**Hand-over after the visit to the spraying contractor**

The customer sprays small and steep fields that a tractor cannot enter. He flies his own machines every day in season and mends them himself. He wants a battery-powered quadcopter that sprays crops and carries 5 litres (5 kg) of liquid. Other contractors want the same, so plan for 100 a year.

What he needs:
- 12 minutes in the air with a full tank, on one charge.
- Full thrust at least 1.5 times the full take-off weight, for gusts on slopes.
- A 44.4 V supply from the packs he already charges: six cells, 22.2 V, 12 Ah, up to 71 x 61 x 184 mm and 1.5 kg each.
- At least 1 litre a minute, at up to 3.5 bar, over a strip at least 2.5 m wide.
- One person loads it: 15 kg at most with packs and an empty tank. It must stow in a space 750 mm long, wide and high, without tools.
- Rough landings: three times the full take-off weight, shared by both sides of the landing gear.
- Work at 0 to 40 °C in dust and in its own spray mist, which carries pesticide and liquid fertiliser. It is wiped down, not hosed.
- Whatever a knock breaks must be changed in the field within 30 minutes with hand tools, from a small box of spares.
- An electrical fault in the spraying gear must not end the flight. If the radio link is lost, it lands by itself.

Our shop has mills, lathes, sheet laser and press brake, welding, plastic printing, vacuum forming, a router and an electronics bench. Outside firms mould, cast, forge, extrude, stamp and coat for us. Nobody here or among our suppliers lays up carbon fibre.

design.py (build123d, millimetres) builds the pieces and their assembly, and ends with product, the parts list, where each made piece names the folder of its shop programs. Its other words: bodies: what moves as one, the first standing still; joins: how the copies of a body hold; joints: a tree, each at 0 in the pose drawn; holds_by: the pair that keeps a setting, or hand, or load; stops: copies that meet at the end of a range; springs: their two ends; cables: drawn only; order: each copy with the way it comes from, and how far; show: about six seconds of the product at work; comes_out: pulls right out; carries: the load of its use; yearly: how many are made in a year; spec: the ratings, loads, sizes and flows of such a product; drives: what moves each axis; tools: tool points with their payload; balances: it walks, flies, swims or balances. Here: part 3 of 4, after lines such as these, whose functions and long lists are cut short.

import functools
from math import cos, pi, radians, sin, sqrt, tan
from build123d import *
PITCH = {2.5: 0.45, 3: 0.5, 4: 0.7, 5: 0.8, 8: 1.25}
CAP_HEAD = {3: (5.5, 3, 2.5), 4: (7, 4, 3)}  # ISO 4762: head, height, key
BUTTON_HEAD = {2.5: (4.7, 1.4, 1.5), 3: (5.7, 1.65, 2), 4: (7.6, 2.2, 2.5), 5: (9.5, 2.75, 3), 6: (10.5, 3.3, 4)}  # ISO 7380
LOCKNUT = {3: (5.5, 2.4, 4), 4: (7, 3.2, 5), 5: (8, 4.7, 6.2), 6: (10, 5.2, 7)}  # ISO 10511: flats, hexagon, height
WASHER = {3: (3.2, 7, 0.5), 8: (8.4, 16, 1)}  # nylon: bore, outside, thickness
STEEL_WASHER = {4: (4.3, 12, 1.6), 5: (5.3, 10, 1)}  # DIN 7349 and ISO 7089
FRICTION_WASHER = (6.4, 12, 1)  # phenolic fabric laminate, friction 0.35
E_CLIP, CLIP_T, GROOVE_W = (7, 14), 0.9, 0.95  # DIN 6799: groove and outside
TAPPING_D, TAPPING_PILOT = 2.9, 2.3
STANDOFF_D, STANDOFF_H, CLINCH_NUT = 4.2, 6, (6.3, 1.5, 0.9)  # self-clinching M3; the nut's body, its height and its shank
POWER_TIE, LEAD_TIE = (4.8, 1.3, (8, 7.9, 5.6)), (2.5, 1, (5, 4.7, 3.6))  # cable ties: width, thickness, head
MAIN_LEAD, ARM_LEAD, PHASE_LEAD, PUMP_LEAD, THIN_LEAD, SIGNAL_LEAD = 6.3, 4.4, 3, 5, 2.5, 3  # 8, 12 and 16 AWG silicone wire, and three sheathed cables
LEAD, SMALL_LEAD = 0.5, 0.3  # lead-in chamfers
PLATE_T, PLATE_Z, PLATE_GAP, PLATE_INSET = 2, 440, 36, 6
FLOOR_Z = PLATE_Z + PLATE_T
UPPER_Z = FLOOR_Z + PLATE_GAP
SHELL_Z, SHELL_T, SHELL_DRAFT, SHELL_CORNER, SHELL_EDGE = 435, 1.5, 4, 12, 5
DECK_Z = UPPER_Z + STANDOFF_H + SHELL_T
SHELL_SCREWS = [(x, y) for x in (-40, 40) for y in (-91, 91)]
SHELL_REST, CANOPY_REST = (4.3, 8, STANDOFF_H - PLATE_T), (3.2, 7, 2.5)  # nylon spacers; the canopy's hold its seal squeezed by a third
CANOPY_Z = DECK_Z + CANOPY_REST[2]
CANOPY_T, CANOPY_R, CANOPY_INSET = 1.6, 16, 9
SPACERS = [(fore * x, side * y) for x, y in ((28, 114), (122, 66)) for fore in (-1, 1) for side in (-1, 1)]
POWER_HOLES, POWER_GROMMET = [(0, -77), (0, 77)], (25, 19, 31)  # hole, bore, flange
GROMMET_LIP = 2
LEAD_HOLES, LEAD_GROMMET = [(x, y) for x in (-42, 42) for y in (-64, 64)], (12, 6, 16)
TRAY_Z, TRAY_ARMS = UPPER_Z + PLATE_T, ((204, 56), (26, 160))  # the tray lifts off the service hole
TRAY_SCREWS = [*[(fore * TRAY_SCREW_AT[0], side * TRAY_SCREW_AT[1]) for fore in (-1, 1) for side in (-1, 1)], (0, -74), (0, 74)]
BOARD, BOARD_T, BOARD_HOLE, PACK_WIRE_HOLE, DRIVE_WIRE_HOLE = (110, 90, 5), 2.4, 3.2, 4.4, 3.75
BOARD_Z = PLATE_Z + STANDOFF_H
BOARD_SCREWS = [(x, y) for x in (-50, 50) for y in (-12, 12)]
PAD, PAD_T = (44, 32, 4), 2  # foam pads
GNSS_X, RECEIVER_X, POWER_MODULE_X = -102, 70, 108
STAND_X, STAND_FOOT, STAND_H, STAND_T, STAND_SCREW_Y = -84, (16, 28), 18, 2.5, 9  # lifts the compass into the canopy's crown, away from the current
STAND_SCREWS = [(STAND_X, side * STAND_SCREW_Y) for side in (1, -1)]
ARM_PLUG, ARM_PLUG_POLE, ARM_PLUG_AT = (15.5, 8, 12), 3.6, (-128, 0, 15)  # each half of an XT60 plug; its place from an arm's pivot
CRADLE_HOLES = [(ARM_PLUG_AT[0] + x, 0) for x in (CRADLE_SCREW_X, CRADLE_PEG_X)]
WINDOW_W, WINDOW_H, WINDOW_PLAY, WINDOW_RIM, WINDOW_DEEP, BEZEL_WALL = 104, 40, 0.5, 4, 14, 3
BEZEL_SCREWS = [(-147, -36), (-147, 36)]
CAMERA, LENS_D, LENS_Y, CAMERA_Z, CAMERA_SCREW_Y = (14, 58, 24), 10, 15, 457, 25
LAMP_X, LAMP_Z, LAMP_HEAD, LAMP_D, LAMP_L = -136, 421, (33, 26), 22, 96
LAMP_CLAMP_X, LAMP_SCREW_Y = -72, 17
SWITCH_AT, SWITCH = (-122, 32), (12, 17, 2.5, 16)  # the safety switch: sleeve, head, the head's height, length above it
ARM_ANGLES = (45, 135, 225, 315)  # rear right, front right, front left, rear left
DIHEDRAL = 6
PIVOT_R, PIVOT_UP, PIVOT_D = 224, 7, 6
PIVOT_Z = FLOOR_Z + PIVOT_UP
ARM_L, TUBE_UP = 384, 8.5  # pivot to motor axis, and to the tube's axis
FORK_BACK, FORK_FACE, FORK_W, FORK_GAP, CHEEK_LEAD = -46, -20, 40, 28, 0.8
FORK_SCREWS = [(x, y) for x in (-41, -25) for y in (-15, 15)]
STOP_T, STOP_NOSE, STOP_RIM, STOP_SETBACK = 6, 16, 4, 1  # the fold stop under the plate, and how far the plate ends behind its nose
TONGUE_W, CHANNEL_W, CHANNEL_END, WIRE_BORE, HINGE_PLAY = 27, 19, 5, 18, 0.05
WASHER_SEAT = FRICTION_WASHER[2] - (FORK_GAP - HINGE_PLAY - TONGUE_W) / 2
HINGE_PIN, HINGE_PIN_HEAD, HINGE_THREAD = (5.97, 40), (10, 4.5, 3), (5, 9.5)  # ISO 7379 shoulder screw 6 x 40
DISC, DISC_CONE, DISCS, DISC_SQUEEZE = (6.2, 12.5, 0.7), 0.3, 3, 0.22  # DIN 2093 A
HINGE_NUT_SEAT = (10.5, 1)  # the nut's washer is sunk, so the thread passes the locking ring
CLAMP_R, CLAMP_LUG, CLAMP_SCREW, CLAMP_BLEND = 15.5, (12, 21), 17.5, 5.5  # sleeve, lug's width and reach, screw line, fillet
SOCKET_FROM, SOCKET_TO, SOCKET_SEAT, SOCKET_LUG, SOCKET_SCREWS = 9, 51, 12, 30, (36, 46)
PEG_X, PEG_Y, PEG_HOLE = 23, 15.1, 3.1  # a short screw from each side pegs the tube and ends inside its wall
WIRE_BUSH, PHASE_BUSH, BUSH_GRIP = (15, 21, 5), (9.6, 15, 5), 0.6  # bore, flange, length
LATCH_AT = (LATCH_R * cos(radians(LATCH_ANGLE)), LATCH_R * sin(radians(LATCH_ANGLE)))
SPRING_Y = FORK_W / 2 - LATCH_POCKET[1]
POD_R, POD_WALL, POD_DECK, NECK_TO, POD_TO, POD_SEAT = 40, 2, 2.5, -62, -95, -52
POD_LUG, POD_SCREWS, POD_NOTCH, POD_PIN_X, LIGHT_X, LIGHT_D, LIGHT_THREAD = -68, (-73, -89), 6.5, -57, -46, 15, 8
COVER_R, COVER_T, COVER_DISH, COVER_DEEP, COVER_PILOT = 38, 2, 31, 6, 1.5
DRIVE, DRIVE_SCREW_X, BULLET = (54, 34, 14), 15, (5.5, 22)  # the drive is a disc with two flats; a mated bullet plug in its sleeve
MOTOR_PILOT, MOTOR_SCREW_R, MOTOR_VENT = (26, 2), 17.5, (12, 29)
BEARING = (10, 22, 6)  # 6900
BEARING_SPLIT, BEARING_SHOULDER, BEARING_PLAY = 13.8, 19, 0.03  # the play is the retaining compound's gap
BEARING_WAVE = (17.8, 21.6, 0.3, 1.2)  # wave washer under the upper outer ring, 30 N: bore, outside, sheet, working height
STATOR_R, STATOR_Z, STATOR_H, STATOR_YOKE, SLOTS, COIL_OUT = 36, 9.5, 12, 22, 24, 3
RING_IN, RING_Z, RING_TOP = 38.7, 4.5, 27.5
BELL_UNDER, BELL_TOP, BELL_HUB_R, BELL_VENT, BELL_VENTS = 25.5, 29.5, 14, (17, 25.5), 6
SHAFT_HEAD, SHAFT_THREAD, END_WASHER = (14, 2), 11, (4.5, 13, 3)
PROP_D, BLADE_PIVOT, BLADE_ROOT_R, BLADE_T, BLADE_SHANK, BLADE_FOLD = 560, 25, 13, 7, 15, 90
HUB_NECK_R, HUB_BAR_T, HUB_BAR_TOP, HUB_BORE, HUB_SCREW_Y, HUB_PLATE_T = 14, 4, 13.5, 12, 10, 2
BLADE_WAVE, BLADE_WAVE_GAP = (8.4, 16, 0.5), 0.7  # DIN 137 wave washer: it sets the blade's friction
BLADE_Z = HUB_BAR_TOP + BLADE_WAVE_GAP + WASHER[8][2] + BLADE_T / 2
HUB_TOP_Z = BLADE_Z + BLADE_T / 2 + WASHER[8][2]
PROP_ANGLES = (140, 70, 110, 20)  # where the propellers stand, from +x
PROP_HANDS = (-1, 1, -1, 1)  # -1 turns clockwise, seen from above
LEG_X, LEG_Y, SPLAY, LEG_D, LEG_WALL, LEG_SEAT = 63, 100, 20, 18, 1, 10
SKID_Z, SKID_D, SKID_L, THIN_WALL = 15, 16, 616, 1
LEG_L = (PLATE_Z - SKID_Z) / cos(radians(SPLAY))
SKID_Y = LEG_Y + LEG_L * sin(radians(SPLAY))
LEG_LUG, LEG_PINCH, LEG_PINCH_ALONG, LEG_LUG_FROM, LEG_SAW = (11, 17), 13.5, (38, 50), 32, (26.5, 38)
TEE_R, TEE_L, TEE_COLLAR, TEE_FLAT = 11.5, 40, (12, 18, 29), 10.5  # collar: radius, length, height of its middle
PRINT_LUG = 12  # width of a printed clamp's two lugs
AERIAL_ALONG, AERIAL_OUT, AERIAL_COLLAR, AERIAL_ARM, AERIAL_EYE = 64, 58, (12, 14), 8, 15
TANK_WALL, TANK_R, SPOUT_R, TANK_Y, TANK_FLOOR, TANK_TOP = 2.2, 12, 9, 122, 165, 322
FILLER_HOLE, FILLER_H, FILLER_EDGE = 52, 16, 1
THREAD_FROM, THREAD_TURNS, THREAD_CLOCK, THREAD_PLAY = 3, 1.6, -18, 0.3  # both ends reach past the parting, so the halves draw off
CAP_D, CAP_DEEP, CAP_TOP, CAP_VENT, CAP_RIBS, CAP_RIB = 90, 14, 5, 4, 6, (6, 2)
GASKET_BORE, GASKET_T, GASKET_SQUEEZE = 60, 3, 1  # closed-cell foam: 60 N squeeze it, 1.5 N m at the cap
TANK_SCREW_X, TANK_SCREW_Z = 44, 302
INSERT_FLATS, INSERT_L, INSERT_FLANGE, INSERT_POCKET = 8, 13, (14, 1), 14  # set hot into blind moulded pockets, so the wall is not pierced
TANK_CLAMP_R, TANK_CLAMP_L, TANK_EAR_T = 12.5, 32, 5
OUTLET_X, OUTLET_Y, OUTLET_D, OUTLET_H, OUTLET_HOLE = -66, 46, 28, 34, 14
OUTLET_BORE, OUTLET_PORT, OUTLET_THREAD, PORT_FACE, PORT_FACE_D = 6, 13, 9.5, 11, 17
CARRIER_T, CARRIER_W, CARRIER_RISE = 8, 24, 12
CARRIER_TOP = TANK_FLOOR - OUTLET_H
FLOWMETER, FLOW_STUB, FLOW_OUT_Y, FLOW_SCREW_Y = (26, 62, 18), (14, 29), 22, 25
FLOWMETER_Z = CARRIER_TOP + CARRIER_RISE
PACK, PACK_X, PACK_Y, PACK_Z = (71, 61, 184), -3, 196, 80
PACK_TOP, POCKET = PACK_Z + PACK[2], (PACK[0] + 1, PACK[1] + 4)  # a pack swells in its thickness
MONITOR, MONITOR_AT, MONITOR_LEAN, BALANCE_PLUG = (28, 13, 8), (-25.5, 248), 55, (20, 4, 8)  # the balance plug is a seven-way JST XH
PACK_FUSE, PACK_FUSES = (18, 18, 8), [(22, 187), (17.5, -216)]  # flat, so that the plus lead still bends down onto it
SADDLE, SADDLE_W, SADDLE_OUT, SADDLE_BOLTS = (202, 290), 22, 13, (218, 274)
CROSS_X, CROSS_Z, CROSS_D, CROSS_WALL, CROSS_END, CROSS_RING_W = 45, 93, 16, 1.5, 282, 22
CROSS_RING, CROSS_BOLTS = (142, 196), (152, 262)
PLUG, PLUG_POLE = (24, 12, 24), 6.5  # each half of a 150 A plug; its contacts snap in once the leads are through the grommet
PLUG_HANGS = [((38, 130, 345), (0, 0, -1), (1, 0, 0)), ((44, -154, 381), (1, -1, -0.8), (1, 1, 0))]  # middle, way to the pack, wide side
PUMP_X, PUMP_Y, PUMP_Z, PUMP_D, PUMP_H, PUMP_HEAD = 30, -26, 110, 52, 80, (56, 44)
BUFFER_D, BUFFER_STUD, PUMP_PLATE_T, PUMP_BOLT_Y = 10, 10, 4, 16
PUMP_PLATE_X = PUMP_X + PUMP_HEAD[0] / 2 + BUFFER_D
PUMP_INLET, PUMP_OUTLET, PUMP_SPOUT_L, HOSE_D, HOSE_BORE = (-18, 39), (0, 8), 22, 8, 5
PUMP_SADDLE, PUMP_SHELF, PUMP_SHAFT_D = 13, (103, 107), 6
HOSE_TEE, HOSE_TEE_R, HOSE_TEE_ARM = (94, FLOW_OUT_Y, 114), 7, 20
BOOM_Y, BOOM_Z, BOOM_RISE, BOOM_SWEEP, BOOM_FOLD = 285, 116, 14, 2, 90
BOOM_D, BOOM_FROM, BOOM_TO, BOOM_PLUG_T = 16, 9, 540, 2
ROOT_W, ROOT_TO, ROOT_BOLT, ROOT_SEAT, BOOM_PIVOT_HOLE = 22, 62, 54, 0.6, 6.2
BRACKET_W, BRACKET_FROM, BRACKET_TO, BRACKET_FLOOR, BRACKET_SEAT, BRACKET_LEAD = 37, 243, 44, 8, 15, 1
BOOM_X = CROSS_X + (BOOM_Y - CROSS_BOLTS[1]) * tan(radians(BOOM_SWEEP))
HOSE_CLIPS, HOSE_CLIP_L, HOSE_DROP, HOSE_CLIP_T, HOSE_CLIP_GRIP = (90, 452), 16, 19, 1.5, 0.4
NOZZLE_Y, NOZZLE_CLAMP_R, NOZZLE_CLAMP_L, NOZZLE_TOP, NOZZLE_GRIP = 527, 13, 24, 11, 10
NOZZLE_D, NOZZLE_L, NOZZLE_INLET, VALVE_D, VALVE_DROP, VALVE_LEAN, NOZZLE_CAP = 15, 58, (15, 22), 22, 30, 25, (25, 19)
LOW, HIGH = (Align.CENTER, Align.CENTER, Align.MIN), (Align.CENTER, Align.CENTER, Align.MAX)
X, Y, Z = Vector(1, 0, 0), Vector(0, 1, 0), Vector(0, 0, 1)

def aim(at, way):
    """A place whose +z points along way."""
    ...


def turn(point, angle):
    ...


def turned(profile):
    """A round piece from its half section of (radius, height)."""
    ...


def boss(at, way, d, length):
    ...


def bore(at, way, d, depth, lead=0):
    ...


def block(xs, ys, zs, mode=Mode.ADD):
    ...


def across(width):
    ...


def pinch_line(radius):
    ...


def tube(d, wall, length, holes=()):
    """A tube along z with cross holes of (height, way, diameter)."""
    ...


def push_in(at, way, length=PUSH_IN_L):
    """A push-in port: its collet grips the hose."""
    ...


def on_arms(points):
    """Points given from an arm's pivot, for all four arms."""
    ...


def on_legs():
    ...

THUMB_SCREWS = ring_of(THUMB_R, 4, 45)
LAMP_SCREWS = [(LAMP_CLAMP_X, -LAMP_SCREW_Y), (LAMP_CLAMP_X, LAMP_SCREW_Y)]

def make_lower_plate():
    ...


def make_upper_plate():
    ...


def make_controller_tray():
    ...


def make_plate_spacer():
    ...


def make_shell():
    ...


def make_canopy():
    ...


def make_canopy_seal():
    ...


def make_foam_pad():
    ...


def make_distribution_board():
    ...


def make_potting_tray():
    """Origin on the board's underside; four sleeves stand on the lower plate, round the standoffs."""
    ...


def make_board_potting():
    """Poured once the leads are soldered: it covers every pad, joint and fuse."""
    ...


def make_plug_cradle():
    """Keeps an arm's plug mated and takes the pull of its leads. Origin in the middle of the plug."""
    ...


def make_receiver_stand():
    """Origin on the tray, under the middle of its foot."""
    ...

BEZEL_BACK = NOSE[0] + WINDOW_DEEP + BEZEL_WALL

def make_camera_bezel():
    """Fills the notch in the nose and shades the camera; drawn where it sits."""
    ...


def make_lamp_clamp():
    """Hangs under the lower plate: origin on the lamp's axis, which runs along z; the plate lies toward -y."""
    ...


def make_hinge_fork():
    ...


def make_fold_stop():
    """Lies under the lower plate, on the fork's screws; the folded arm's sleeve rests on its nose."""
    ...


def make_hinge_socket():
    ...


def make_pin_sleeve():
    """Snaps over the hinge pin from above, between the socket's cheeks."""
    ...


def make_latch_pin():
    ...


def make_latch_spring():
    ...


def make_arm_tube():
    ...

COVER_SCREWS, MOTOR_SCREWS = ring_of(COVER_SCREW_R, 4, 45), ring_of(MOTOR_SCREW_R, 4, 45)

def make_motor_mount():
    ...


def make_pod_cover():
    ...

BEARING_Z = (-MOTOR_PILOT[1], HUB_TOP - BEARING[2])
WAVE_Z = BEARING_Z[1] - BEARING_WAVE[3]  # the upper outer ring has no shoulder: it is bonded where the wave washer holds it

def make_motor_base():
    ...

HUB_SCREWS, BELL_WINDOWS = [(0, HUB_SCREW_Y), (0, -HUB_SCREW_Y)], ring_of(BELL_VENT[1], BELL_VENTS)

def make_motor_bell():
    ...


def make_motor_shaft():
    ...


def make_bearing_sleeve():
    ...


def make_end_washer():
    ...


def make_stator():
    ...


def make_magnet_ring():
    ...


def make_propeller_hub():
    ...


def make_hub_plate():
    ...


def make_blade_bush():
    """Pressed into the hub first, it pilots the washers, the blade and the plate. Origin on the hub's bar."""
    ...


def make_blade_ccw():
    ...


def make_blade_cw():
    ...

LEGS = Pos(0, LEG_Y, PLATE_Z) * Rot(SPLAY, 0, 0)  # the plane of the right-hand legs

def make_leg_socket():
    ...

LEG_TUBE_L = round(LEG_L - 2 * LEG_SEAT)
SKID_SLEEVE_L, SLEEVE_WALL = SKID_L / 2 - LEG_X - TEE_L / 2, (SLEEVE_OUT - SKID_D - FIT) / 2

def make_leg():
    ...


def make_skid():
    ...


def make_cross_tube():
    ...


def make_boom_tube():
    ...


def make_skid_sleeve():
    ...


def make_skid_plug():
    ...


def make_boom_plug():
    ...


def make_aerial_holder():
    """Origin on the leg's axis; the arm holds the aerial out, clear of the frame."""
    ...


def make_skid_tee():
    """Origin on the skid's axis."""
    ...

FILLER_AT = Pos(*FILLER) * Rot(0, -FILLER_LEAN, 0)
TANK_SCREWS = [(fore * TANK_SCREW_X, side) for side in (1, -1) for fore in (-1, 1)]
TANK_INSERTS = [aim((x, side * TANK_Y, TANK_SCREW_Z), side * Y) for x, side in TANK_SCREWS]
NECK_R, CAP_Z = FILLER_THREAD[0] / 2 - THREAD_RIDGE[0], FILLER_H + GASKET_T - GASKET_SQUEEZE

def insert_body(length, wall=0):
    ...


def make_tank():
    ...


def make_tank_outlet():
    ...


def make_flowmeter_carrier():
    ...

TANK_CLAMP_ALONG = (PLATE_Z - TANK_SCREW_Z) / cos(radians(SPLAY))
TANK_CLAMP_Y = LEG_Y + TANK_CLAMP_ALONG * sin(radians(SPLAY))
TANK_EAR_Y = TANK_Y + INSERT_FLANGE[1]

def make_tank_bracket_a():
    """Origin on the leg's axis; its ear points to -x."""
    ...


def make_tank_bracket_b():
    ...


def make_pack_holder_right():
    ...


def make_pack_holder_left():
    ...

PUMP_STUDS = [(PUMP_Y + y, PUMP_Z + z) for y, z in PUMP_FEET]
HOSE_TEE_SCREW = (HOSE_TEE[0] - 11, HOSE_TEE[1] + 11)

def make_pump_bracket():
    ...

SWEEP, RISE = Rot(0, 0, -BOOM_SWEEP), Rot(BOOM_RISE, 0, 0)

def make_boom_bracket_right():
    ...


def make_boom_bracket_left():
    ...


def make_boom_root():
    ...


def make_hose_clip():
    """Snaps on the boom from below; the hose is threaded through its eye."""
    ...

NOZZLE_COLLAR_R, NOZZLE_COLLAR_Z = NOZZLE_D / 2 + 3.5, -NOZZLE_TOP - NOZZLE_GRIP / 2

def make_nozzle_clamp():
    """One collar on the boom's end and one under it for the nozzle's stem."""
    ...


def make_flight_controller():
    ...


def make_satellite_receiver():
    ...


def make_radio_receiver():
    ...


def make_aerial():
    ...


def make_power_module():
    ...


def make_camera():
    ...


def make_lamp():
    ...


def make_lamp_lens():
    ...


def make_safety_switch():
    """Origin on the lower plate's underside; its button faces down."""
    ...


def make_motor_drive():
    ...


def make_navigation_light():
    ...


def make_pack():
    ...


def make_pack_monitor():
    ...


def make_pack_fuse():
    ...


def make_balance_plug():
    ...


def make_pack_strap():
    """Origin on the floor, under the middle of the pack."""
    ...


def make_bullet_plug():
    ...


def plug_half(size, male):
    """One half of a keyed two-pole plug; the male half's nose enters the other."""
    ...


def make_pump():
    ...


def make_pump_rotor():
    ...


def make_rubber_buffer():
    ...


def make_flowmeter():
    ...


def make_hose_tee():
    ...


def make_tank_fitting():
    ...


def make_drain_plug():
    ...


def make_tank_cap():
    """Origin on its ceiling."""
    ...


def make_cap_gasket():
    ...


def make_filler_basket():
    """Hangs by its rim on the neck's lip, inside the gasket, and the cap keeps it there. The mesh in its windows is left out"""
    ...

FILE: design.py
def make_breather_valve():
    """A duckbill in the cap: it lets air in as the tank empties, and no liquid out. Origin on the cap's ceiling."""
    r = CAP_VENT / 2
    return turned([(0, -7), (0.5, -7), (r, -2), (r + 0.6, -0.6), (r + 0.6, 0), (r, 0), (r, CAP_TOP), (r + 2, CAP_TOP), (r + 2, CAP_TOP + 0.8),
                   (1, CAP_TOP + 0.8), (1, -2), (0, -6)])


VALVE_WAY = Vector(0, -cos(radians(VALVE_LEAN)), -sin(radians(VALVE_LEAN)))


def make_nozzle_body():
    """Origin on top of the stem."""
    with BuildPart() as body:
        Cylinder(NOZZLE_D / 2, NOZZLE_L + 6, align=HIGH)
        chamfer(body.edges().group_by(Axis.Z)[-1], LEAD)
        boss((0, 0, -NOZZLE_INLET[0]), -Y, 9, NOZZLE_INLET[1])
        boss((0, 0, -VALVE_DROP), VALVE_WAY, NOZZLE_D - 1, 16)
        boss(Vector(0, 0, -VALVE_DROP) + VALVE_WAY * 14, VALVE_WAY, VALVE_D - 3, 6)
        push_in((0, -NOZZLE_INLET[1], -NOZZLE_INLET[0]), -Y)
        bore((0, 0, -NOZZLE_INLET[0]), -Y, HOSE_BORE - 1, NOZZLE_INLET[1])
        bore((0, 0, 3 - NOZZLE_INLET[0]), -Z, 7, NOZZLE_L)
    return body.part


def make_valve_knob():
    with BuildPart() as knob:
        Cylinder(VALVE_D / 2, 16, align=LOW)
        fillet(knob.edges().group_by(Axis.Z)[-1], 3)
        with PolarLocations(VALVE_D / 2 + 0.8, 8):
            Cylinder(2, 40, mode=Mode.SUBTRACT)
    return knob.part


def make_nozzle_cap():
    d, high = NOZZLE_CAP
    with BuildPart() as cap:
        Cylinder(d / 2, high, align=HIGH)
        chamfer(cap.edges(), 2)
        block(across(4), across(d + 7), (3 - high, -3))  # quarter-turn wings
        bore((0, 0, 0), -Z, NOZZLE_D, 6)
        bore((0, 0, 0), -Z, 12, high)
    return cap.part


def make_nozzle_tip():
    with BuildPart() as tip:
        Cylinder(6, NOZZLE_CAP[1] - 1, align=HIGH)
        fillet(tip.edges().group_by(Axis.Z)[0], 3)
        bore((0, 0, 0), -Z, 4, NOZZLE_CAP[1] - 3)
        block(across(1), across(14), (1 - NOZZLE_CAP[1], 3.5 - NOZZLE_CAP[1]), Mode.SUBTRACT)  # the fan's slit
    return tip.part


# ---- Standard parts
def keyed(profile, key, top, depth):
    with BuildPart() as screw:
        add(turned(profile))
        with BuildSketch(Plane.XY.offset(top)):
            RegularPolygon(key / 2, 6, major_radius=False)
        extrude(amount=-depth, mode=Mode.SUBTRACT)
    return screw.part


def shank(m, length):
    return [(0, -length), (0.38 * m, -length), (m / 2, 0.12 * m - length), (m / 2, 0)]


@functools.cache
def cap_screw(m, length):  # ISO 4762
    d, k, key = CAP_HEAD[m]
    return keyed([*shank(m, length), (d / 2, 0), (d / 2, 0.9 * k), (0.45 * d, k), (0, k)], key, k, 0.55 * k)


@functools.cache
def button_screw(m, length):  # ISO 7380
    d, k, key = BUTTON_HEAD[m]
    return keyed([*shank(m, length), (d / 2, 0), (d / 2, 0.15 * k), (0.45 * d, 0.45 * k), (0.35 * d, 0.78 * k), (0.22 * d, k), (0, k)], key, k, 0.6 * k)


@functools.cache
def tapping_screw(length):
    with BuildPart() as screw:
        add(turned([(0, -length), (0.3, -length), (TAPPING_D / 2, 2.3 - length), (TAPPING_D / 2, 0), (2.75, 0), (2.75, 1.4), (1.8, 2.4), (0, 2.4)]))
        with Locations((0, 0, 2.4)), PolarLocations(0, 2, 0, 180):
            Box(3, 0.6, 2.4, mode=Mode.SUBTRACT)
    return screw.part


@functools.cache
def locknut(m):  # ISO 10511
    flats, low, high = LOCKNUT[m]
    with BuildPart() as nut:
        with BuildSketch():
            RegularPolygon(flats / 2, 6, major_radius=False)
        extrude(amount=low)
        Cone(0.49 * flats, 0.41 * flats, high, align=LOW)
        Cylinder(m / 2, high, align=LOW, mode=Mode.SUBTRACT)
    return nut.part


def washer(inside, outside, thick):
    return tube(outside, (outside - inside) / 2, thick)


def bearing_ring(inside, outside, seat):
    """One ring of a ball bearing, with the edges of its seat broken."""
    with BuildPart() as ring:
        add(washer(inside, outside, BEARING[2]))
        chamfer([edge for edge in ring.edges().filter_by(GeomType.CIRCLE) if abs(2 * edge.radius - seat) < 0.01], SMALL_LEAD)
    return ring.part


def e_clip(groove, outside):  # DIN 6799, open toward +x
    with BuildPart() as clip:
        add(washer(groove, outside, CLIP_T))
        block((0, outside), across(0.83 * groove), (0, CLIP_T), Mode.SUBTRACT)
    return clip.part


def make_hinge_pin():  # ISO 7379
    (d, length), (head, high, key), (m, thread) = HINGE_PIN, HINGE_PIN_HEAD, HINGE_THREAD
    tip = [(r, z - length) for r, z in shank(m, thread)]
    return keyed([*tip, (d / 2 - SMALL_LEAD, -length), (d / 2, SMALL_LEAD - length), (d / 2, 0),
                  (head / 2, 0), (head / 2, high - LEAD), (head / 2 - LEAD, high), (0, high)], key, high, 0.55 * high)


def make_disc_spring():  # DIN 2093, unloaded
    inside, outside, thick = DISC
    return turned([(outside / 2, 0), (outside / 2, thick), (inside / 2, thick + DISC_CONE), (inside / 2, DISC_CONE)])


def make_bearing_spring():
    """A washer of three waves, at its working height."""
    inside, outside, thick, high = BEARING_WAVE
    rims = [Edge.make_spline([(*turn((d / 2, 0), angle), (high - thick) * (1 + cos(radians(3 * angle))) / 2) for angle in range(0, 360, 10)], periodic=True) for d in (inside, outside)]
    with BuildPart() as spring:
        extrude(Face.make_surface_from_curves(*rims), amount=thick, dir=Z)
    return spring.part


def grommet(hole, inside, flange):
    with BuildPart() as ring:
        with Locations((0, 0, GROMMET_LIP / 2), (0, 0, -PLATE_T - GROMMET_LIP / 2)):
            Cylinder(flange / 2, GROMMET_LIP)
        fillet(ring.edges().filter_by(GeomType.CIRCLE), 0.4 * GROMMET_LIP)
        Cylinder(hole / 2, PLATE_T, align=HIGH)
        bore((0, 0, GROMMET_LIP), -Z, inside, PLATE_T + 2 * GROMMET_LIP)
        fillet([edge for edge in ring.edges().filter_by(GeomType.CIRCLE) if abs(2 * edge.radius - inside) < 0.01], 0.2 * GROMMET_LIP)
    return ring.part


def bush(hole, inside, flange, length):
    r = (hole + BUSH_GRIP) / 2
    return turned([(inside / 2, -1), (flange / 2, -1), (flange / 2, 0), (r, 0), (r, length - LEAD), (r - LEAD, length), (inside / 2, length)])


def clinch_nut():
    body, high, stem = CLINCH_NUT
    return turned([(1.5, -stem), (STANDOFF_D / 2, -stem), (STANDOFF_D / 2, 0), (body / 2, 0), (body / 2, high), (1.5, high)])


def cable_tie(bundle, width, thick, head):
    """Drawn shut round a bundle along y; its head rests on the grommet when the cable is pulled."""
    r = bundle / 2
    with BuildPart() as tie:
        with Locations((-r - thick / 2, 0, -r - head[2] / 2)):
            Box(*head)
            fillet(tie.edges().filter_by(Axis.Z), head[0] / 5)
            fillet(tie.faces().sort_by(Axis.Z)[0].edges(), thick / 3)
            Box(2 * thick, width + 0.6, head[2], mode=Mode.SUBTRACT)
            Box(thick, width, head[2])  # the tail, cut flush
        with BuildSketch(Plane.XZ):
            for size, mode in ((r + thick, Mode.ADD), (r, Mode.SUBTRACT)):
                Circle(size, mode=mode)
                Rectangle(size, size, align=Align.MAX, mode=mode)
        extrude(amount=width / 2, both=True)
    return tie.part


def make_thumb_screw():
    with BuildPart() as screw:
        add(turned([*shank(3, 10), (5.7, 0), (6, 0.3), (6, 2.2), (5.7, 2.5), (0, 2.5)]))
        with PolarLocations(6, 18):
            Box(0.6, 0.6, 6, rotation=(0, 0, 45), mode=Mode.SUBTRACT)
    return screw.part


def make_tank_insert():
    flange, thick = INSERT_FLANGE
    with BuildPart() as insert:
        add(insert_body(INSERT_L))
        boss((0, 0, 0), Z, flange, thick)
        bore((0, 0, thick), -Z, 5, thick + INSERT_L)
    return insert.part


# ---- Places
FORKS = [Rot(0, 0, angle) * Pos(PIVOT_R, 0, PIVOT_Z) for angle in ARM_ANGLES]
ARMS = [fork * Rot(0, -DIHEDRAL, 0) for fork in FORKS]

LATCHES = [fork * aim((LATCH_AT[0], 0, LATCH_AT[1]), Y) for fork in FORKS]
PINS = [fork * aim((0, 0, 0), Y) for fork in FORKS]
PODS = [arm * Pos(ARM_L, 0, TUBE_UP) for arm in ARMS]
COVERS = [pod * Pos(0, 0, -CLAMP_R) for pod in PODS]
MOTORS = [pod * Pos(0, 0, CLAMP_R) for pod in PODS]
ROTORS = [motor * Rot(0, 0, stands - angle) for motor, stands, angle in zip(MOTORS, PROP_ANGLES, ARM_ANGLES)]
HUBS = [rotor * Pos(0, 0, BELL_TOP) for rotor in ROTORS]
BLADES = [hub * Rot(0, 0, angle) * Pos(BLADE_PIVOT, 0, 0) for hub in HUBS for angle in (0, 180)]
SIDES = [Location(), Rot(0, 0, 180)]  # right, left
LEG_ENDS = [(side, fore) for side in SIDES for fore in (-1, 1)]
LEG_TOPS = [side * Pos(fore * LEG_X, 0, 0) * LEGS for side, fore in LEG_ENDS]
TEES = [top * Pos(0, 0, -LEG_L) for top in LEG_TOPS]
TANK_CLAMPS = [side * Pos(fore * LEG_X, TANK_CLAMP_Y, TANK_SCREW_Z) for side, fore in LEG_ENDS]
SKID_ENDS = [side * aim((fore * SKID_L / 2, SKID_Y, SKID_Z), fore * X) for side, fore in LEG_ENDS]
PINCHES = [*[(tee * Pos(0, pinch_line(TEE_COLLAR[0]), TEE_COLLAR[2]), fore) for tee, (_, fore) in zip(TEES, LEG_ENDS)],
           *[(top * Pos(0, pinch_line(TANK_CLAMP_R), -TANK_CLAMP_ALONG), fore) for top, (_, fore) in zip(LEG_TOPS, LEG_ENDS)]]
BOOMS = [Pos(BOOM_X, BOOM_Y, BOOM_Z) * SWEEP * RISE, Pos(BOOM_X, -BOOM_Y, BOOM_Z) * Rot(0, 0, 180 + BOOM_SWEEP) * RISE]
NOZZLES = [boom * Pos(0, NOZZLE_Y, -NOZZLE_TOP) for boom in BOOMS]
REAR_LEGS = (1, 2)
AERIAL_CLAMPS = [LEG_TOPS[k] * Pos(0, 0, -AERIAL_ALONG) for k in REAR_LEGS]
LAMP_AT = Plane((LAMP_CLAMP_X, 0, LAMP_Z), -Y, X).location
PINCHES += [(LAMP_AT * Pos(0, pinch_line(LAMP_D / 2 + 3), 0), 1),
            *[(boom * Pos(0, NOZZLE_Y + y, z), 1) for boom in BOOMS for y, z in ((0, pinch_line(NOZZLE_CLAMP_R)), (pinch_line(NOZZLE_COLLAR_R), NOZZLE_COLLAR_Z))],
            *[(clamp * Pos(0, -pinch_line(AERIAL_COLLAR[0]), 0), LEG_ENDS[k][1]) for clamp, k in zip(AERIAL_CLAMPS, REAR_LEGS)]]
OUTLETS = [Pos(OUTLET_X, side * OUTLET_Y, TANK_FLOOR) * Rot(0, 0, spin) for side, spin in ((-1, 0), (1, 90))]  # to the pump, and the drain
PORTS = [outlet * aim((PORT_FACE, 0, -OUTLET_PORT), X) for outlet in OUTLETS]
PLUGS = [Plane(at, wide, way).location for at, way, wide in PLUG_HANGS]
ARM_PLUGS = [fork * Plane(ARM_PLUG_AT, (-1) ** k * Y, X).location for k, fork in enumerate(FORKS)]  # XT60: plus on the square side, so mirrored arms' plugs lie turned over
CRADLES = [fork * Pos(*ARM_PLUG_AT) for fork in FORKS]
PADS = [*[Pos(x, 0, TRAY_Z + PLATE_T + rise) for x, rise in ((0, 0), (GNSS_X, STAND_H), (RECEIVER_X, 0))], Pos(POWER_MODULE_X, 0, FLOOR_Z)]
DRIVE_TOP = COVER_T - COVER_DEEP - CLAMP_R + DRIVE[2]
BULLET_STEP, POWER_BULLET, PHASE_BULLET = BULLET[0] + 0.7, (-10, DRIVE_TOP + BULLET[0] / 2), (7.5, DRIVE_TOP + 1.5 * BULLET[0] + 0.7)  # they lie crosswise on the drive
BULLETS = [*[aim((k * BULLET_STEP, *PHASE_BULLET), Y) for k in (-1, 0, 1)], *[aim((POWER_BULLET[0], k * BULLET_STEP / 2, POWER_BULLET[1]), X) for k in (-1, 1)]]
PACKS = [Pos(PACK_X, side * PACK_Y, 0) for side in (1, -1)]
MONITORS = [Plane((MONITOR_AT[0], side * (PACK_Y + PACK[1] / 2), MONITOR_AT[1]), (cos(radians(MONITOR_LEAN)), 0, -sin(radians(MONITOR_LEAN))), side * Y).location for side in (1, -1)]
BALANCE_PLUGS = [Plane((78, side * 215, 236), Y, (0.5, 0, -0.85)).location for side in (1, -1)]
ROOM_BUSH_X = -sqrt((POD_R - POD_WALL) ** 2 - (WIRE_BUSH[1] / 2) ** 2)
PUMP_AT = Pos(PUMP_X, PUMP_Y, PUMP_Z)
# bolts with locknuts: the middle of what each holds, its thickness, and the side of the head
PINCH_BOLTS = [(at, PRINT_LUG, way * X) for at, way in PINCHES]
BRACKET_BOLTS = [(Pos(CROSS_X, side * CROSS_BOLTS[1], CROSS_Z), 2 * BRACKET_SEAT, X) for side in (1, -1)]
TUBE_BOLTS = [*[(top * Pos(0, (SADDLE_OUT - LEG_D / 2) / 2, -along), SADDLE_OUT + LEG_D / 2, Y) for top in LEG_TOPS for along in SADDLE_BOLTS],
              *[(tee, 2 * TEE_FLAT, Y) for tee in TEES],
              *[(Pos(CROSS_X, side * CROSS_BOLTS[0], CROSS_Z), CROSS_RING_W, -Z) for side in (1, -1)],
              *[(Pos(CROSS_X + (PUMP_SADDLE - CROSS_D / 2) / 2, PUMP_Y + side * PUMP_BOLT_Y, CROSS_Z), PUMP_SADDLE + CROSS_D / 2, X) for side in (1, -1)],
              *[(boom * Pos(0, ROOT_BOLT, 0), ROOT_W, X) for boom in BOOMS]]
BOOM_BOLTS = [(boom, BRACKET_W, X) for boom in BOOMS]
BLADE_STACK = (HUB_BAR_TOP - HUB_BAR_T, HUB_TOP_Z + HUB_PLATE_T)
BLADE_BOLTS = [(blade * Pos(0, 0, sum(BLADE_STACK) / 2), BLADE_STACK[1] - BLADE_STACK[0] + 2 * STEEL_WASHER[4][2], Z) for blade in BLADES]


def heads(bolts):
    return [at * aim(way * grip / 2, way) for at, grip, way in bolts]


def nuts(bolts):
    return [at * aim(-way * grip / 2, -way) for at, grip, way in bolts]


def from_above(points, z):
    return [Pos(x, y, z) for x, y in points]


def from_below(points, z):
    return [Pos(x, y, z) * Rot(180, 0, 0) for x, y in points]


def over_grommets(holes, tie):
    return [Pos(x, y, FLOOR_Z + GROMMET_LIP + tie[2][1] / 2) * Rot(0, 0, 180 * (y > 0)) * Rot(-90, 0, 0) for x, y in holes]


def copies(piece, places):
    return [place * piece for place in places]


def on_each(frames, places):
    return [frame * place for frame in frames for place in places]


if __name__ == "__main__":
    holder, cw, ccw = make_pack_holder_right(), make_blade_cw(), make_blade_ccw()
    assembly = Compound(children=[
        Pos(0, 0, PLATE_Z) * make_lower_plate(),  # Lower plate-1
        Pos(0, 0, UPPER_Z) * make_upper_plate(),  # Upper plate-1
        *copies(make_plate_spacer(), from_above(SPACERS, FLOOR_Z)),  # Plate spacer
        *copies(button_screw(3, 8), from_below(SPACERS, PLATE_Z) + from_above(on_arms(FORK_SCREWS) + SPACERS, UPPER_Z + PLATE_T)),  # Plate screw
        *copies(washer(3, STANDOFF_D, STANDOFF_H), from_above(BOARD_SCREWS, PLATE_Z) + from_above(SHELL_SCREWS + THUMB_SCREWS, UPPER_Z)),  # Standoff
        *copies(clinch_nut(), from_below(TRAY_SCREWS, UPPER_Z)),  # Clinch nut
        Pos(0, 0, TRAY_Z) * make_controller_tray(),  # Controller tray-1
        *copies(button_screw(3, 6), from_above(TRAY_SCREWS, TRAY_Z + PLATE_T)),  # Tray screw
        *copies(grommet(*POWER_GROMMET), from_above(POWER_HOLES, FLOOR_Z)),  # Power grommet
        *copies(grommet(*LEAD_GROMMET), from_above(LEAD_HOLES, FLOOR_Z)),  # Lead grommet
        *copies(cable_tie(2 * MAIN_LEAD, *POWER_TIE), over_grommets(POWER_HOLES, POWER_TIE)),  # Power tie
        *copies(cable_tie(PUMP_LEAD, *LEAD_TIE), over_grommets(LEAD_HOLES[:2], LEAD_TIE)),  # Lead tie
        *copies(make_plug_cradle(), CRADLES),  # Plug cradle
        *copies(tapping_screw(9.5), from_below(on_arms(CRADLE_HOLES[:1]), PLATE_Z)),  # Cradle screw
        *copies(plug_half(ARM_PLUG, True), ARM_PLUGS),  # Arm plug
        *copies(plug_half(ARM_PLUG, False), on_each(ARM_PLUGS, [Rot(180, 0, 0)])),  # Arm socket
        Pos(0, 0, BOARD_Z) * make_distribution_board(),  # Distribution board-1
        Pos(0, 0, BOARD_Z) * make_potting_tray(),  # Potting tray-1
        Pos(0, 0, BOARD_Z) * make_board_potting(),  # Board potting-1
        *copies(button_screw(3, 6), from_above(BOARD_SCREWS, BOARD_Z + BOARD_T)),  # Board screw
        Pos(STAND_X, 0, TRAY_Z + PLATE_T) * make_receiver_stand(),  # Receiver stand-1
        *copies(tapping_screw(9.5), from_below(STAND_SCREWS, TRAY_Z)),  # Stand screw
        *copies(make_foam_pad(), PADS),  # Foam pad
        PADS[0] * Pos(0, 0, PAD_T) * make_flight_controller(),  # Flight controller-1
        PADS[1] * Pos(0, 0, PAD_T) * make_satellite_receiver(),  # Satellite receiver-1
        PADS[2] * Pos(0, 0, PAD_T) * make_radio_receiver(),  # Radio receiver-1
        PADS[3] * Pos(0, 0, PAD_T) * make_power_module(),  # Power module-1
        Location() * make_camera_bezel(),  # Camera bezel-1
        Pos(BEZEL_BACK, 0, CAMERA_Z) * make_camera(),  # Camera-1
        *copies(button_screw(2.5, 8), [aim((BEZEL_BACK - BEZEL_WALL, side * CAMERA_SCREW_Y, CAMERA_Z), -X) for side in (1, -1)]),  # Camera screw
        LAMP_AT * make_lamp_clamp(),  # Lamp clamp-1
        aim((LAMP_X, 0, LAMP_Z), X) * make_lamp(),  # Lamp-1
        aim((LAMP_X + 5, 0, LAMP_Z), X) * make_lamp_lens(),  # Lamp lens-1
        Pos(*SWITCH_AT, PLATE_Z) * make_safety_switch(),  # Safety switch-1
        *copies(tapping_screw(9.5), from_below(BEZEL_SCREWS, PLATE_Z) + from_above(LAMP_SCREWS, FLOOR_Z)),  # Nose screw
        Pos(0, 0, SHELL_Z) * make_shell(),  # Shell-1
        *copies(washer(*SHELL_REST), from_above(SHELL_SCREWS + THUMB_SCREWS, UPPER_Z + PLATE_T)),  # Shell spacer
        *copies(washer(*WASHER[3]), from_above(SHELL_SCREWS, DECK_Z)),  # Shell washer
        *copies(button_screw(3, 6), from_above(SHELL_SCREWS, DECK_Z + WASHER[3][2])),  # Shell screw
        *copies(washer(*CANOPY_REST), from_above(THUMB_SCREWS, DECK_Z)),  # Canopy spacer
        Pos(0, 0, DECK_Z) * make_canopy_seal(),  # Canopy seal-1
        Pos(0, 0, CANOPY_Z) * make_canopy(),  # Canopy-1
        *copies(make_thumb_screw(), from_above(THUMB_SCREWS, CANOPY_Z + CANOPY_T)),  # Thumb screw
        *copies(make_hinge_fork(), FORKS),  # Hinge fork
        *copies(make_fold_stop(), on_each(FORKS, [Pos(0, 0, PLATE_Z - STOP_T - PIVOT_Z)])),  # Fold stop
        *copies(button_screw(3, 14), from_below(on_arms(FORK_SCREWS), PLATE_Z - STOP_T)),  # Stop screw
        *copies(make_hinge_pin(), on_each(PINS, [Pos(0, 0, FORK_W / 2 + DISCS * DISC[2] + DISC_CONE - DISC_SQUEEZE)])),  # Hinge pin
        *copies(make_disc_spring(), on_each(PINS, [Pos(0, 0, FORK_W / 2 + k * DISC[2]) for k in range(DISCS)])),  # Disc spring
        *copies(washer(*STEEL_WASHER[5]), on_each(PINS, from_below([(0, 0)], HINGE_NUT_SEAT[1] - FORK_W / 2))),  # Nut washer
        *copies(locknut(5), on_each(PINS, from_below([(0, 0)], HINGE_NUT_SEAT[1] - FORK_W / 2 - STEEL_WASHER[5][2]))),  # Hinge nut
        *copies(make_pin_sleeve(), FORKS),  # Pin sleeve
        *copies(make_latch_pin(), LATCHES),  # Latch pin
        *copies(make_latch_spring(), on_each(LATCHES, [Pos(0, 0, SPRING_Y)])),  # Latch spring
        *copies(e_clip(*E_CLIP), [fork * Plane((LATCH_AT[0], -FORK_W / 2, LATCH_AT[1]), -X, -Y).location for fork in FORKS]),  # Latch clip
        *copies(make_hinge_socket(), ARMS),  # Hinge socket
        *copies(washer(*FRICTION_WASHER), on_each(ARMS, [aim(way * (TONGUE_W / 2 - WASHER_SEAT), way) for way in (Y, -Y)])),  # Hinge washer
        *copies(cap_screw(3, 12), on_each(ARMS, [aim((x, CLAMP_LUG[0] / 2, TUBE_UP - CLAMP_SCREW), Y) for x in SOCKET_SCREWS])),  # Socket screw
        *copies(button_screw(3, 4), on_each(ARMS, [aim(Vector(PEG_X, 0, TUBE_UP) + way * PEG_Y, way) for way in (Y, -Y)])),  # Arm bolt
        *copies(bush(WIRE_BORE, *WIRE_BUSH), on_each(PODS, [aim((SOCKET_SEAT - ARM_L, 0, 0), -X), aim((POD_SEAT, 0, 0), X), aim((ROOM_BUSH_X, 0, 0), -X)])),  # Wire bush
        *copies(bush(MOTOR_VENT[0], *PHASE_BUSH), on_each(MOTORS, [Pos(0, MOTOR_VENT[1], -POD_DECK)])),  # Phase bush
        *copies(make_arm_tube(), on_each(ARMS, [Pos(SOCKET_SEAT, 0, TUBE_UP) * Rot(0, 90, 0)])),  # Arm tube
        *copies(make_motor_mount(), PODS),  # Motor mount
        *copies(cap_screw(3, 12), on_each(PODS, from_above([(x, CLAMP_SCREW) for x in POD_SCREWS], CLAMP_LUG[0] / 2))),  # Mount screw
        *copies(button_screw(3, 5), on_each(PODS, [Pos(POD_PIN_X, 0, CLAMP_R)])),  # Locating screw
        *copies(make_navigation_light(), on_each(COVERS[:2], [Pos(LIGHT_X, 0, 0)])),  # Red light
        *copies(make_navigation_light(), on_each(COVERS[2:], [Pos(LIGHT_X, 0, 0)])),  # Green light
        *copies(make_pod_cover(), COVERS),  # Pod cover
        *copies(button_screw(3, 8), on_each(COVERS, from_below(COVER_SCREWS, -COVER_T))),  # Cover screw
        *copies(make_motor_drive(), on_each(COVERS, [Pos(0, 0, COVER_T - COVER_DEEP)])),  # Motor drive
        *copies(button_screw(3, 6), on_each(COVERS, from_below([(DRIVE_SCREW_X, 0), (-DRIVE_SCREW_X, 0)], -COVER_DEEP))),  # Drive screw
        *copies(make_bullet_plug(), on_each(PODS, BULLETS)),  # Bullet plug
        *copies(make_motor_base(), MOTORS),  # Motor base
        *copies(cap_screw(4, 10), on_each(MOTORS, from_below(MOTOR_SCREWS, -POD_DECK))),  # Motor screw
        *copies(make_stator(), on_each(MOTORS, [Pos(0, 0, STATOR_Z)])),  # Stator
        *copies(bearing_ring(BEARING_SPLIT + 0.1, BEARING[1], BEARING[1]), on_each(MOTORS, [Pos(0, 0, z) for z in BEARING_Z])),  # Bearing outer ring
        *copies(bearing_ring(BEARING[0], BEARING_SPLIT, BEARING[0]), on_each(MOTORS, [Pos(0, 0, z) for z in BEARING_Z])),  # Bearing inner ring
        *copies(make_bearing_spring(), on_each(MOTORS, [Pos(0, 0, WAVE_Z)])),  # Bearing spring
        *copies(make_bearing_sleeve(), on_each(MOTORS, [Pos(0, 0, BEARING_Z[0] + BEARING[2])])),  # Bearing sleeve
        *copies(make_motor_shaft(), ROTORS),  # Motor shaft
        *copies(make_motor_bell(), ROTORS),  # Motor bell
        *copies(make_magnet_ring(), on_each(ROTORS, [Pos(0, 0, RING_Z)])),  # Magnet ring
        *copies(make_end_washer(), on_each(ROTORS, from_below([(0, 0)], BEARING_Z[0]))),  # End washer
        *copies(button_screw(4, 12), on_each(ROTORS, from_below([(0, 0)], BEARING_Z[0] - END_WASHER[2]))),  # End screw
        *copies(make_propeller_hub(), HUBS),  # Propeller hub
        *copies(make_hub_plate(), on_each(HUBS, [Pos(0, 0, HUB_TOP_Z)])),  # Hub plate
        *copies(button_screw(3, 30), on_each(HUBS, from_above(HUB_SCREWS, HUB_TOP_Z + HUB_PLATE_T))),  # Hub screw
        *copies(cw, on_each(BLADES[0:2] + BLADES[4:6], [Pos(0, 0, BLADE_Z)])),  # Blade CW
        *copies(ccw, on_each(BLADES[2:4] + BLADES[6:8], [Pos(0, 0, BLADE_Z)])),  # Blade CCW
        *copies(washer(*BLADE_WAVE), on_each(BLADES, [Pos(0, 0, HUB_BAR_TOP)])),  # Blade spring
        *copies(washer(*WASHER[8]), on_each(BLADES, [Pos(0, 0, HUB_BAR_TOP + BLADE_WAVE_GAP), Pos(0, 0, HUB_TOP_Z - WASHER[8][2])])),  # Blade washer
        *copies(make_blade_bush(), on_each(BLADES, [Pos(0, 0, HUB_BAR_TOP)])),  # Blade bush
        *copies(washer(*STEEL_WASHER[4]), on_each(BLADES, [Pos(0, 0, BLADE_STACK[1]), Pos(0, 0, BLADE_STACK[0] - STEEL_WASHER[4][2])])),  # Seat washer
        *copies(button_screw(4, 25), heads(BLADE_BOLTS)),  # Blade bolt
        *copies(locknut(4), nuts(BLADE_BOLTS)),  # Blade nut
        *copies(make_leg_socket(), LEG_TOPS),  # Leg socket
        *copies(button_screw(4, 8), from_above(on_legs(), FLOOR_Z)),  # Leg socket screw
        *copies(cap_screw(3, 12), on_each(LEG_TOPS, [aim((LEG_LUG[0] / 2, LEG_PINCH, -along), X) for along in LEG_PINCH_ALONG])),  # Leg screw
        *copies(make_leg(), on_each(LEG_TOPS, [Pos(0, 0, -LEG_SEAT - LEG_TUBE_L)])),  # Leg
        *copies(make_aerial_holder(), AERIAL_CLAMPS),  # Aerial holder
        *copies(make_aerial(), on_each(AERIAL_CLAMPS, [Pos(0, AERIAL_OUT, 0)])),  # Aerial
        *copies(make_skid_tee(), TEES),  # Skid tee
        *copies(make_skid(), on_each(SIDES, [LEGS * Pos(-SKID_L / 2, 0, -LEG_L) * Rot(0, 90, 0)])),  # Skid
        *copies(make_skid_sleeve(), on_each(SKID_ENDS, [Pos(0, 0, -SKID_SLEEVE_L)])),  # Skid sleeve
        *copies(make_skid_plug(), SKID_ENDS),  # Skid plug
        *copies(cap_screw(3, 16), heads(PINCH_BOLTS)),  # Pinch bolt
        *copies(locknut(3), nuts(PINCH_BOLTS)),  # Pinch nut
        *copies(button_screw(3, 28), heads(TUBE_BOLTS)),  # Tube bolt
        *copies(locknut(3), nuts(TUBE_BOLTS)),  # Tube nut
        Location() * make_tank(),  # Tank-1
        *copies(make_tank_insert(), TANK_INSERTS),  # Tank insert
        *copies(button_screw(5, 16), [aim((x, side * (TANK_EAR_Y + TANK_EAR_T), TANK_SCREW_Z), side * Y) for x, side in TANK_SCREWS]),  # Tank screw
        *copies(make_tank_bracket_a(), TANK_CLAMPS[1::2]),  # Tank bracket A
        *copies(make_tank_bracket_b(), TANK_CLAMPS[0::2]),  # Tank bracket B
        FILLER_AT * Pos(0, 0, CAP_Z - GASKET_T) * make_cap_gasket(),  # Cap gasket-1
        FILLER_AT * Pos(0, 0, CAP_Z) * Rot(0, 0, THREAD_CLOCK) * make_tank_cap(),  # Tank cap-1
        *copies(make_tank_outlet(), OUTLETS),  # Tank outlet
        FILLER_AT * Pos(0, 0, FILLER_H) * make_filler_basket(),  # Filler basket-1
        FILLER_AT * Pos(0, 0, CAP_Z) * make_breather_valve(),  # Breather valve-1
        PORTS[0] * make_tank_fitting(),  # Tank fitting-1
        PORTS[1] * make_drain_plug(),  # Drain plug-1
        Pos(OUTLET_X, 0, CARRIER_TOP) * make_flowmeter_carrier(),  # Flowmeter carrier-1
        *copies(button_screw(4, 16), from_below([(OUTLET_X, -OUTLET_Y), (OUTLET_X, OUTLET_Y)], CARRIER_TOP - CARRIER_T)),  # Carrier screw
        Pos(OUTLET_X, 0, FLOWMETER_Z) * make_flowmeter(),  # Flowmeter-1
        *copies(button_screw(3, 25), from_below([(OUTLET_X, -FLOW_SCREW_Y), (OUTLET_X, FLOW_SCREW_Y)], CARRIER_TOP - CARRIER_T)),  # Flowmeter screw
        Location() * holder,  # Pack holder right-1
        Location() * make_pack_holder_left(),  # Pack holder left-1
        *copies(make_pack(), on_each(PACKS, [Pos(0, 0, PACK_Z)])),  # Pack
        *copies(make_pack_monitor(), MONITORS),  # Pack monitor
        *copies(make_balance_plug(), BALANCE_PLUGS),  # Balance plug
        *copies(make_pack_fuse(), from_above(PACK_FUSES, PACK_TOP)),  # Pack fuse
        *copies(make_pack_strap(), [pack * side for pack, side in zip(PACKS, SIDES)]),  # Pack strap
        *copies(plug_half(PLUG, False), PLUGS),  # Battery socket
        *copies(plug_half(PLUG, True), on_each(PLUGS, [Rot(180, 0, 0)])),  # Battery plug
        Pos(CROSS_X, -CROSS_END, CROSS_Z) * Rot(-90, 0, 0) * make_cross_tube(),  # Cross tube-1
        Location() * make_pump_bracket(),  # Pump bracket-1
        PUMP_AT * make_pump(),  # Pump-1
        PUMP_AT * make_pump_rotor(),  # Pump rotor-1
        *copies(make_rubber_buffer(), [aim((PUMP_PLATE_X - BUFFER_D, y, z), X) for y, z in PUMP_STUDS]),  # Rubber buffer
        *copies(locknut(4), [aim((PUMP_PLATE_X + PUMP_PLATE_T, y, z), X) for y, z in PUMP_STUDS]),  # Buffer nut
        Pos(*HOSE_TEE) * make_hose_tee(),  # Hose tee-1
        Pos(*HOSE_TEE_SCREW, PUMP_SHELF[1] + 5) * tapping_screw(13),  # Tee screw-1
        Pos(BOOM_X, BOOM_Y, BOOM_Z) * make_boom_bracket_right(),  # Boom bracket right-1
        Pos(BOOM_X, -BOOM_Y, BOOM_Z) * make_boom_bracket_left(),  # Boom bracket left-1
        *copies(button_screw(3, 35), heads(BRACKET_BOLTS)),  # Bracket bolt
        *copies(locknut(3), nuts(BRACKET_BOLTS)),  # Bracket nut
        *copies(button_screw(6, 45), heads(BOOM_BOLTS)),  # Boom bolt
        *copies(locknut(6), nuts(BOOM_BOLTS)),  # Boom nut
        *copies(make_boom_root(), BOOMS),  # Boom root
        *copies(washer(*FRICTION_WASHER), on_each(BOOMS, [aim(way * (ROOT_W / 2 - ROOT_SEAT), way) for way in (X, -X)])),  # Boom washer
        *copies(make_boom_tube(), on_each(BOOMS, [Pos(0, BOOM_FROM, 0) * Rot(-90, 0, 0)])),  # Boom tube
        *copies(make_boom_plug(), on_each(BOOMS, [aim((0, BOOM_TO, 0), Y)])),  # Boom plug
        *copies(make_hose_clip(), on_each(BOOMS, [Pos(0, y, 0) for y in HOSE_CLIPS])),  # Hose clip
        *copies(make_nozzle_clamp(), on_each(BOOMS, [Pos(0, NOZZLE_Y, 0)])),  # Nozzle clamp
        *copies(make_nozzle_body(), NOZZLES),  # Nozzle body
        *copies(make_valve_knob(), on_each(NOZZLES, [aim(Vector(0, 0, -VALVE_DROP) + VALVE_WAY * 20, VALVE_WAY)])),  # Valve knob
        *copies(make_nozzle_cap(), on_each(NOZZLES, [Pos(0, 0, -NOZZLE_L)])),  # Nozzle cap
        *copies(make_nozzle_tip(), on_each(NOZZLES, [Pos(0, 0, -NOZZLE_L - 6)])),  # Nozzle tip
    ])


# ---- The product
def n(name, *numbers):
    return [f"{name}-{k}" for k in numbers]

def nth(name, group, each=1):
    """The copies of one group (from 0), where each group has so many."""
    return n(name, *range(group * each + 1, group * each + each + 1))


def at(place, point=(0, 0, 0)):
    return [round(v, 3) for v in (place * Pos(*point)).position]


def way(place, direction):
    return [round(v, 6) for v in (place * Pos(*Vector(direction).normalized())).position - place.position]


def made(name, material, finish, folder=None, **more):
    return {name: {"folder": folder or name.lower().replace(" ", "_"), "material": material, "finish": finish, **more}}


def standard(code, *names, **more):
    return {name: {"bought": code, **more} for name in names}


def stainless(code, *names):
    return standard(f"{code} stainless", *names, material="stainless steel 304", finish="stainless steel")


def locked(code, *names):
    """Screws for tapped metal and stainless inserts come with a dry locking patch."""
    return stainless(f"{code} with threadlocker,", *names)


def patched(code, *names):
    """Screws that touch ABS or ASA lock by a nylon patch: adhesive would crack these plastics."""
    return stainless(f"{code} with nylon patch,", *names)


def unit(name, sold_as, material, finish, grams, **more):
    return {name: {"bought": sold_as, "material": material, "finish": finish, "grams": grams, **more}}


def thread(male, d, start, end, pitch=None):
    return {"male": male, "d": d, "pitch": pitch or PITCH[d], "from": list(start), "to": list(end)}


def put(names, place, direction, travel, **more):
    return {"put": names if isinstance(names, list) else [names], "from": way(place, direction), "travel": travel, **more}


def first(*names):
    return {"put": list(names)}


def group(name, *steps):
    return {"group": name, "steps": list(steps)}


def bolted(name, bolts, number):
    place, grip, side = bolts[number - 1]
    return [put(f"{name} bolt-{number}", place, side, grip + 12), put(f"{name} nut-{number}", place, -side, 10)]


def cable(d, finish, *spots):
    return {"d": d, "finish": finish, "through": [[body, at(place, point), way(place, direction)] for body, place, point, direction in spots]}


def fixed(*spots):
    return [("frame", HERE, point, direction) for point, direction in spots]


HERE, FOUR, BOTH = Location(), range(4), range(2)
ALU, HARD_ALU, STAINLESS, PIN_STEEL = "aluminium 6061-T6", "aluminium 7075-T6", "stainless steel 303", "stainless steel 316"
BLACK, PRINTED = "black anodised", "#22262e plastic"
POD_BLUE, SLATE, RED_LEAD, BLACK_LEAD, HOSE = "#232f45 anodised", "#4a505e plastic", "#c8203c rubber", "black rubber", "#f0405c plastic"
MOTOR_KIT = "frameless outrunner motor 7212, 24 slots, 28 poles, 130 rpm/V, 50 V 36 A"
PUMP_UNIT = "brushless motor 48 V 40 W with driver and diaphragm pump head, 2.5 L/min, 0.35 MPa, push-in ports"
NOZZLE_UNIT = "spray nozzle with push-in port, anti-drip valve, strainer, quarter-turn cap and fan tip 110-015"
LAMP_UNIT, PLUG_UNIT = "LED head lamp 12 V 3 W", "anti-spark connector pair with 7 mm contacts and four signal pins, 150 A"
PACK_UNIT = "smart lithium polymer battery pack 6S 22.2 V 12 Ah 15 C, with BMS and thermistor: protected on charge, no cut-off in flight, isolated CAN lead"
CAP_UNIT = "vented canister cap S75 x 6 with foam gasket and duckbill valve, opens at 5 mbar"
FRICTION_UNIT = "friction washer 6.4 x 12 x 1, phenolic fabric laminate"
ARM_PLUG_UNIT = "XT60 connector pair, 30 A, 60 A in bursts"
BLADE_NAMES = [f"Blade {'CW' if hand < 0 else 'CCW'}-{k // 2 * 2 + j + 1}" for k, hand in enumerate(PROP_HANDS) for j in BOTH]
LIGHTS = n("Red light", 1, 2) + n("Green light", 1, 2)
TANK_BRACKETS = ["Tank bracket B-1", "Tank bracket A-1", "Tank bracket B-2", "Tank bracket A-2"]
HOLDERS, BRACKETS = ["Pack holder right-1", "Pack holder left-1"], ["Boom bracket right-1", "Boom bracket left-1"]
CAP_PARTS = ["Tank cap-1", "Cap gasket-1", "Breather valve-1"]
PADDED = ["Flight controller-1", "Satellite receiver-1", "Radio receiver-1", "Power module-1"]
PAD_SEATS = ["Controller tray-1", "Receiver stand-1", "Controller tray-1", "Lower plate-1"]
PLATE_SCREWS = [f"Plate screw-{k + 1}" for k in range(4 * len(FORK_SCREWS) + 2 * len(SPACERS))]

PIECES = {
    **made("Lower plate", HARD_ALU, BLACK), **made("Upper plate", HARD_ALU, BLACK), **made("Controller tray", HARD_ALU, BLACK), **made("Plate spacer", ALU, BLACK),
    **made("Shell", "ASA", "#31435f plastic"), **made("Canopy", "ASA", "white plastic"), **made("Canopy seal", "foam", "black foam"), **made("Foam pad", "foam", "dark grey foam"),
    **made("Distribution board", "FR4", "green"), **made("Potting tray", "PA12", PRINTED), **made("Plug cradle", "PA12", PRINTED), **made("Receiver stand", "PA12", PRINTED),
    **made("Camera bezel", "PA12", "#161a22 plastic"), **made("Lamp clamp", "PA12", PRINTED),
    **made("Hinge fork", ALU, "#d81840 anodised"), **made("Hinge socket", HARD_ALU, "#d81840 anodised"), **made("Fold stop", HARD_ALU, "clear anodised"),
    **made("Pin sleeve", "PA12", PRINTED, flexible=True), **made("Latch pin", PIN_STEEL, "stainless steel"), **made("Latch spring", "stainless steel 304", "stainless steel"),
    **made("Arm tube", ALU, BLACK), **made("Motor mount", ALU, POD_BLUE), **made("Pod cover", ALU, BLACK), **made("Motor base", ALU, POD_BLUE), **made("Motor bell", ALU, POD_BLUE),
    **made("Motor shaft", STAINLESS, "stainless steel"), **made("Bearing sleeve", ALU, "aluminium"), **made("Propeller hub", ALU, BLACK),
    **made("End washer", STAINLESS, "stainless steel"), **made("Hub plate", HARD_ALU, BLACK), **made("Blade bush", STAINLESS, "stainless steel"),
    **made("Blade CW", "PA6-GF30", "black plastic"), **made("Blade CCW", "PA6-GF30", "black plastic"),
    **made("Leg socket", ALU, BLACK), **made("Leg", HARD_ALU, POD_BLUE), **made("Skid", HARD_ALU, BLACK), **made("Skid tee", "PA12", PRINTED),
    **made("Skid sleeve", "foam", "#20242c foam"), **made("Skid plug", "ABS", "black plastic"), **made("Aerial holder", "PA12", "#b4b8cc plastic"),
    **made("Tank", "HDPE", "#f0dcdc plastic"),
    **made("Tank outlet", "HDPE", "black plastic"), **made("Flowmeter carrier", "PA12", "black plastic"),
    **made("Tank bracket A", "PA12", PRINTED), **made("Tank bracket B", "PA12", PRINTED),
    **made("Pack holder right", "PA12", "#d81838 plastic"), **made("Pack holder left", "PA12", "white plastic"),
    **made("Cross tube", HARD_ALU, BLACK), **made("Pump bracket", "PA12", "black plastic"),
    **made("Boom bracket right", "PA12", SLATE), **made("Boom bracket left", "PA12", SLATE), **made("Boom root", "PA12", SLATE),
    **made("Boom tube", HARD_ALU, "#3c4252 anodised"), **made("Boom plug", "ABS", "black plastic"),
    **made("Hose clip", "PA12", SLATE, flexible=True), **made("Nozzle clamp", "PA12", SLATE),
    **patched("ISO7380 M2.5x8", "Camera screw"), **locked("ISO7380 M3x4", "Arm bolt"), **locked("ISO7380 M3x5", "Locating screw"),
    **locked("ISO7380 M3x6", "Board screw", "Tray screw", "Drive screw"), **patched("ISO7380 M3x6", "Shell screw"),
    **locked("ISO7380 M3x8", "Plate screw", "Cover screw"), **locked("ISO7380 M3x14", "Stop screw"), **locked("ISO7380 M3x25", "Flowmeter screw"),
    **locked("ISO7380 M3x30", "Hub screw"), **locked("ISO7380 M4x8", "Leg socket screw"), **locked("ISO7380 M4x12", "End screw"), **locked("ISO7380 M5x16", "Tank screw"),
    **locked("ISO4762 M3x12", "Socket screw", "Mount screw", "Leg screw"), **locked("ISO4762 M4x10", "Motor screw"),
    **stainless("ISO7380 M3x28", "Tube bolt"), **stainless("ISO7380 M3x35", "Bracket bolt"), **stainless("ISO7380 M4x16", "Carrier screw"),
    **stainless("ISO7380 M4x25", "Blade bolt"), **stainless("ISO7380 M6x45", "Boom bolt"), **stainless("ISO4762 M3x16", "Pinch bolt"),
    **stainless("ISO10511 M3", "Pinch nut", "Tube nut", "Bracket nut"), **stainless("ISO10511 M4", "Blade nut", "Buffer nut"), **stainless("ISO7040 M6", "Boom nut"),
    **stainless("TAPPING 2.9x9.5", "Nose screw", "Cradle screw", "Stand screw"), **stainless("TAPPING 2.9x13", "Tee screw"),
    **standard("STANDOFF M3x6", "Standoff"), **standard("CLINCH M3", "Clinch nut"),
    **standard("NYLON M3", "Shell washer"), **stainless("DIN137 M8", "Blade spring"),
    **unit("Blade washer", "nylon shim washer 8.4 x 16 x 1", "PA6", "black plastic", 0.2),
    **unit("Seat washer", "heavy washer DIN 7349, 4.3 x 12 x 1.6, stainless", "stainless steel 304", "stainless steel", 1.2),
    **stainless("ISO7089 M5", "Nut washer"), **stainless("ISO7040 M5", "Hinge nut"), **stainless("DIN6799 7", "Latch clip"),
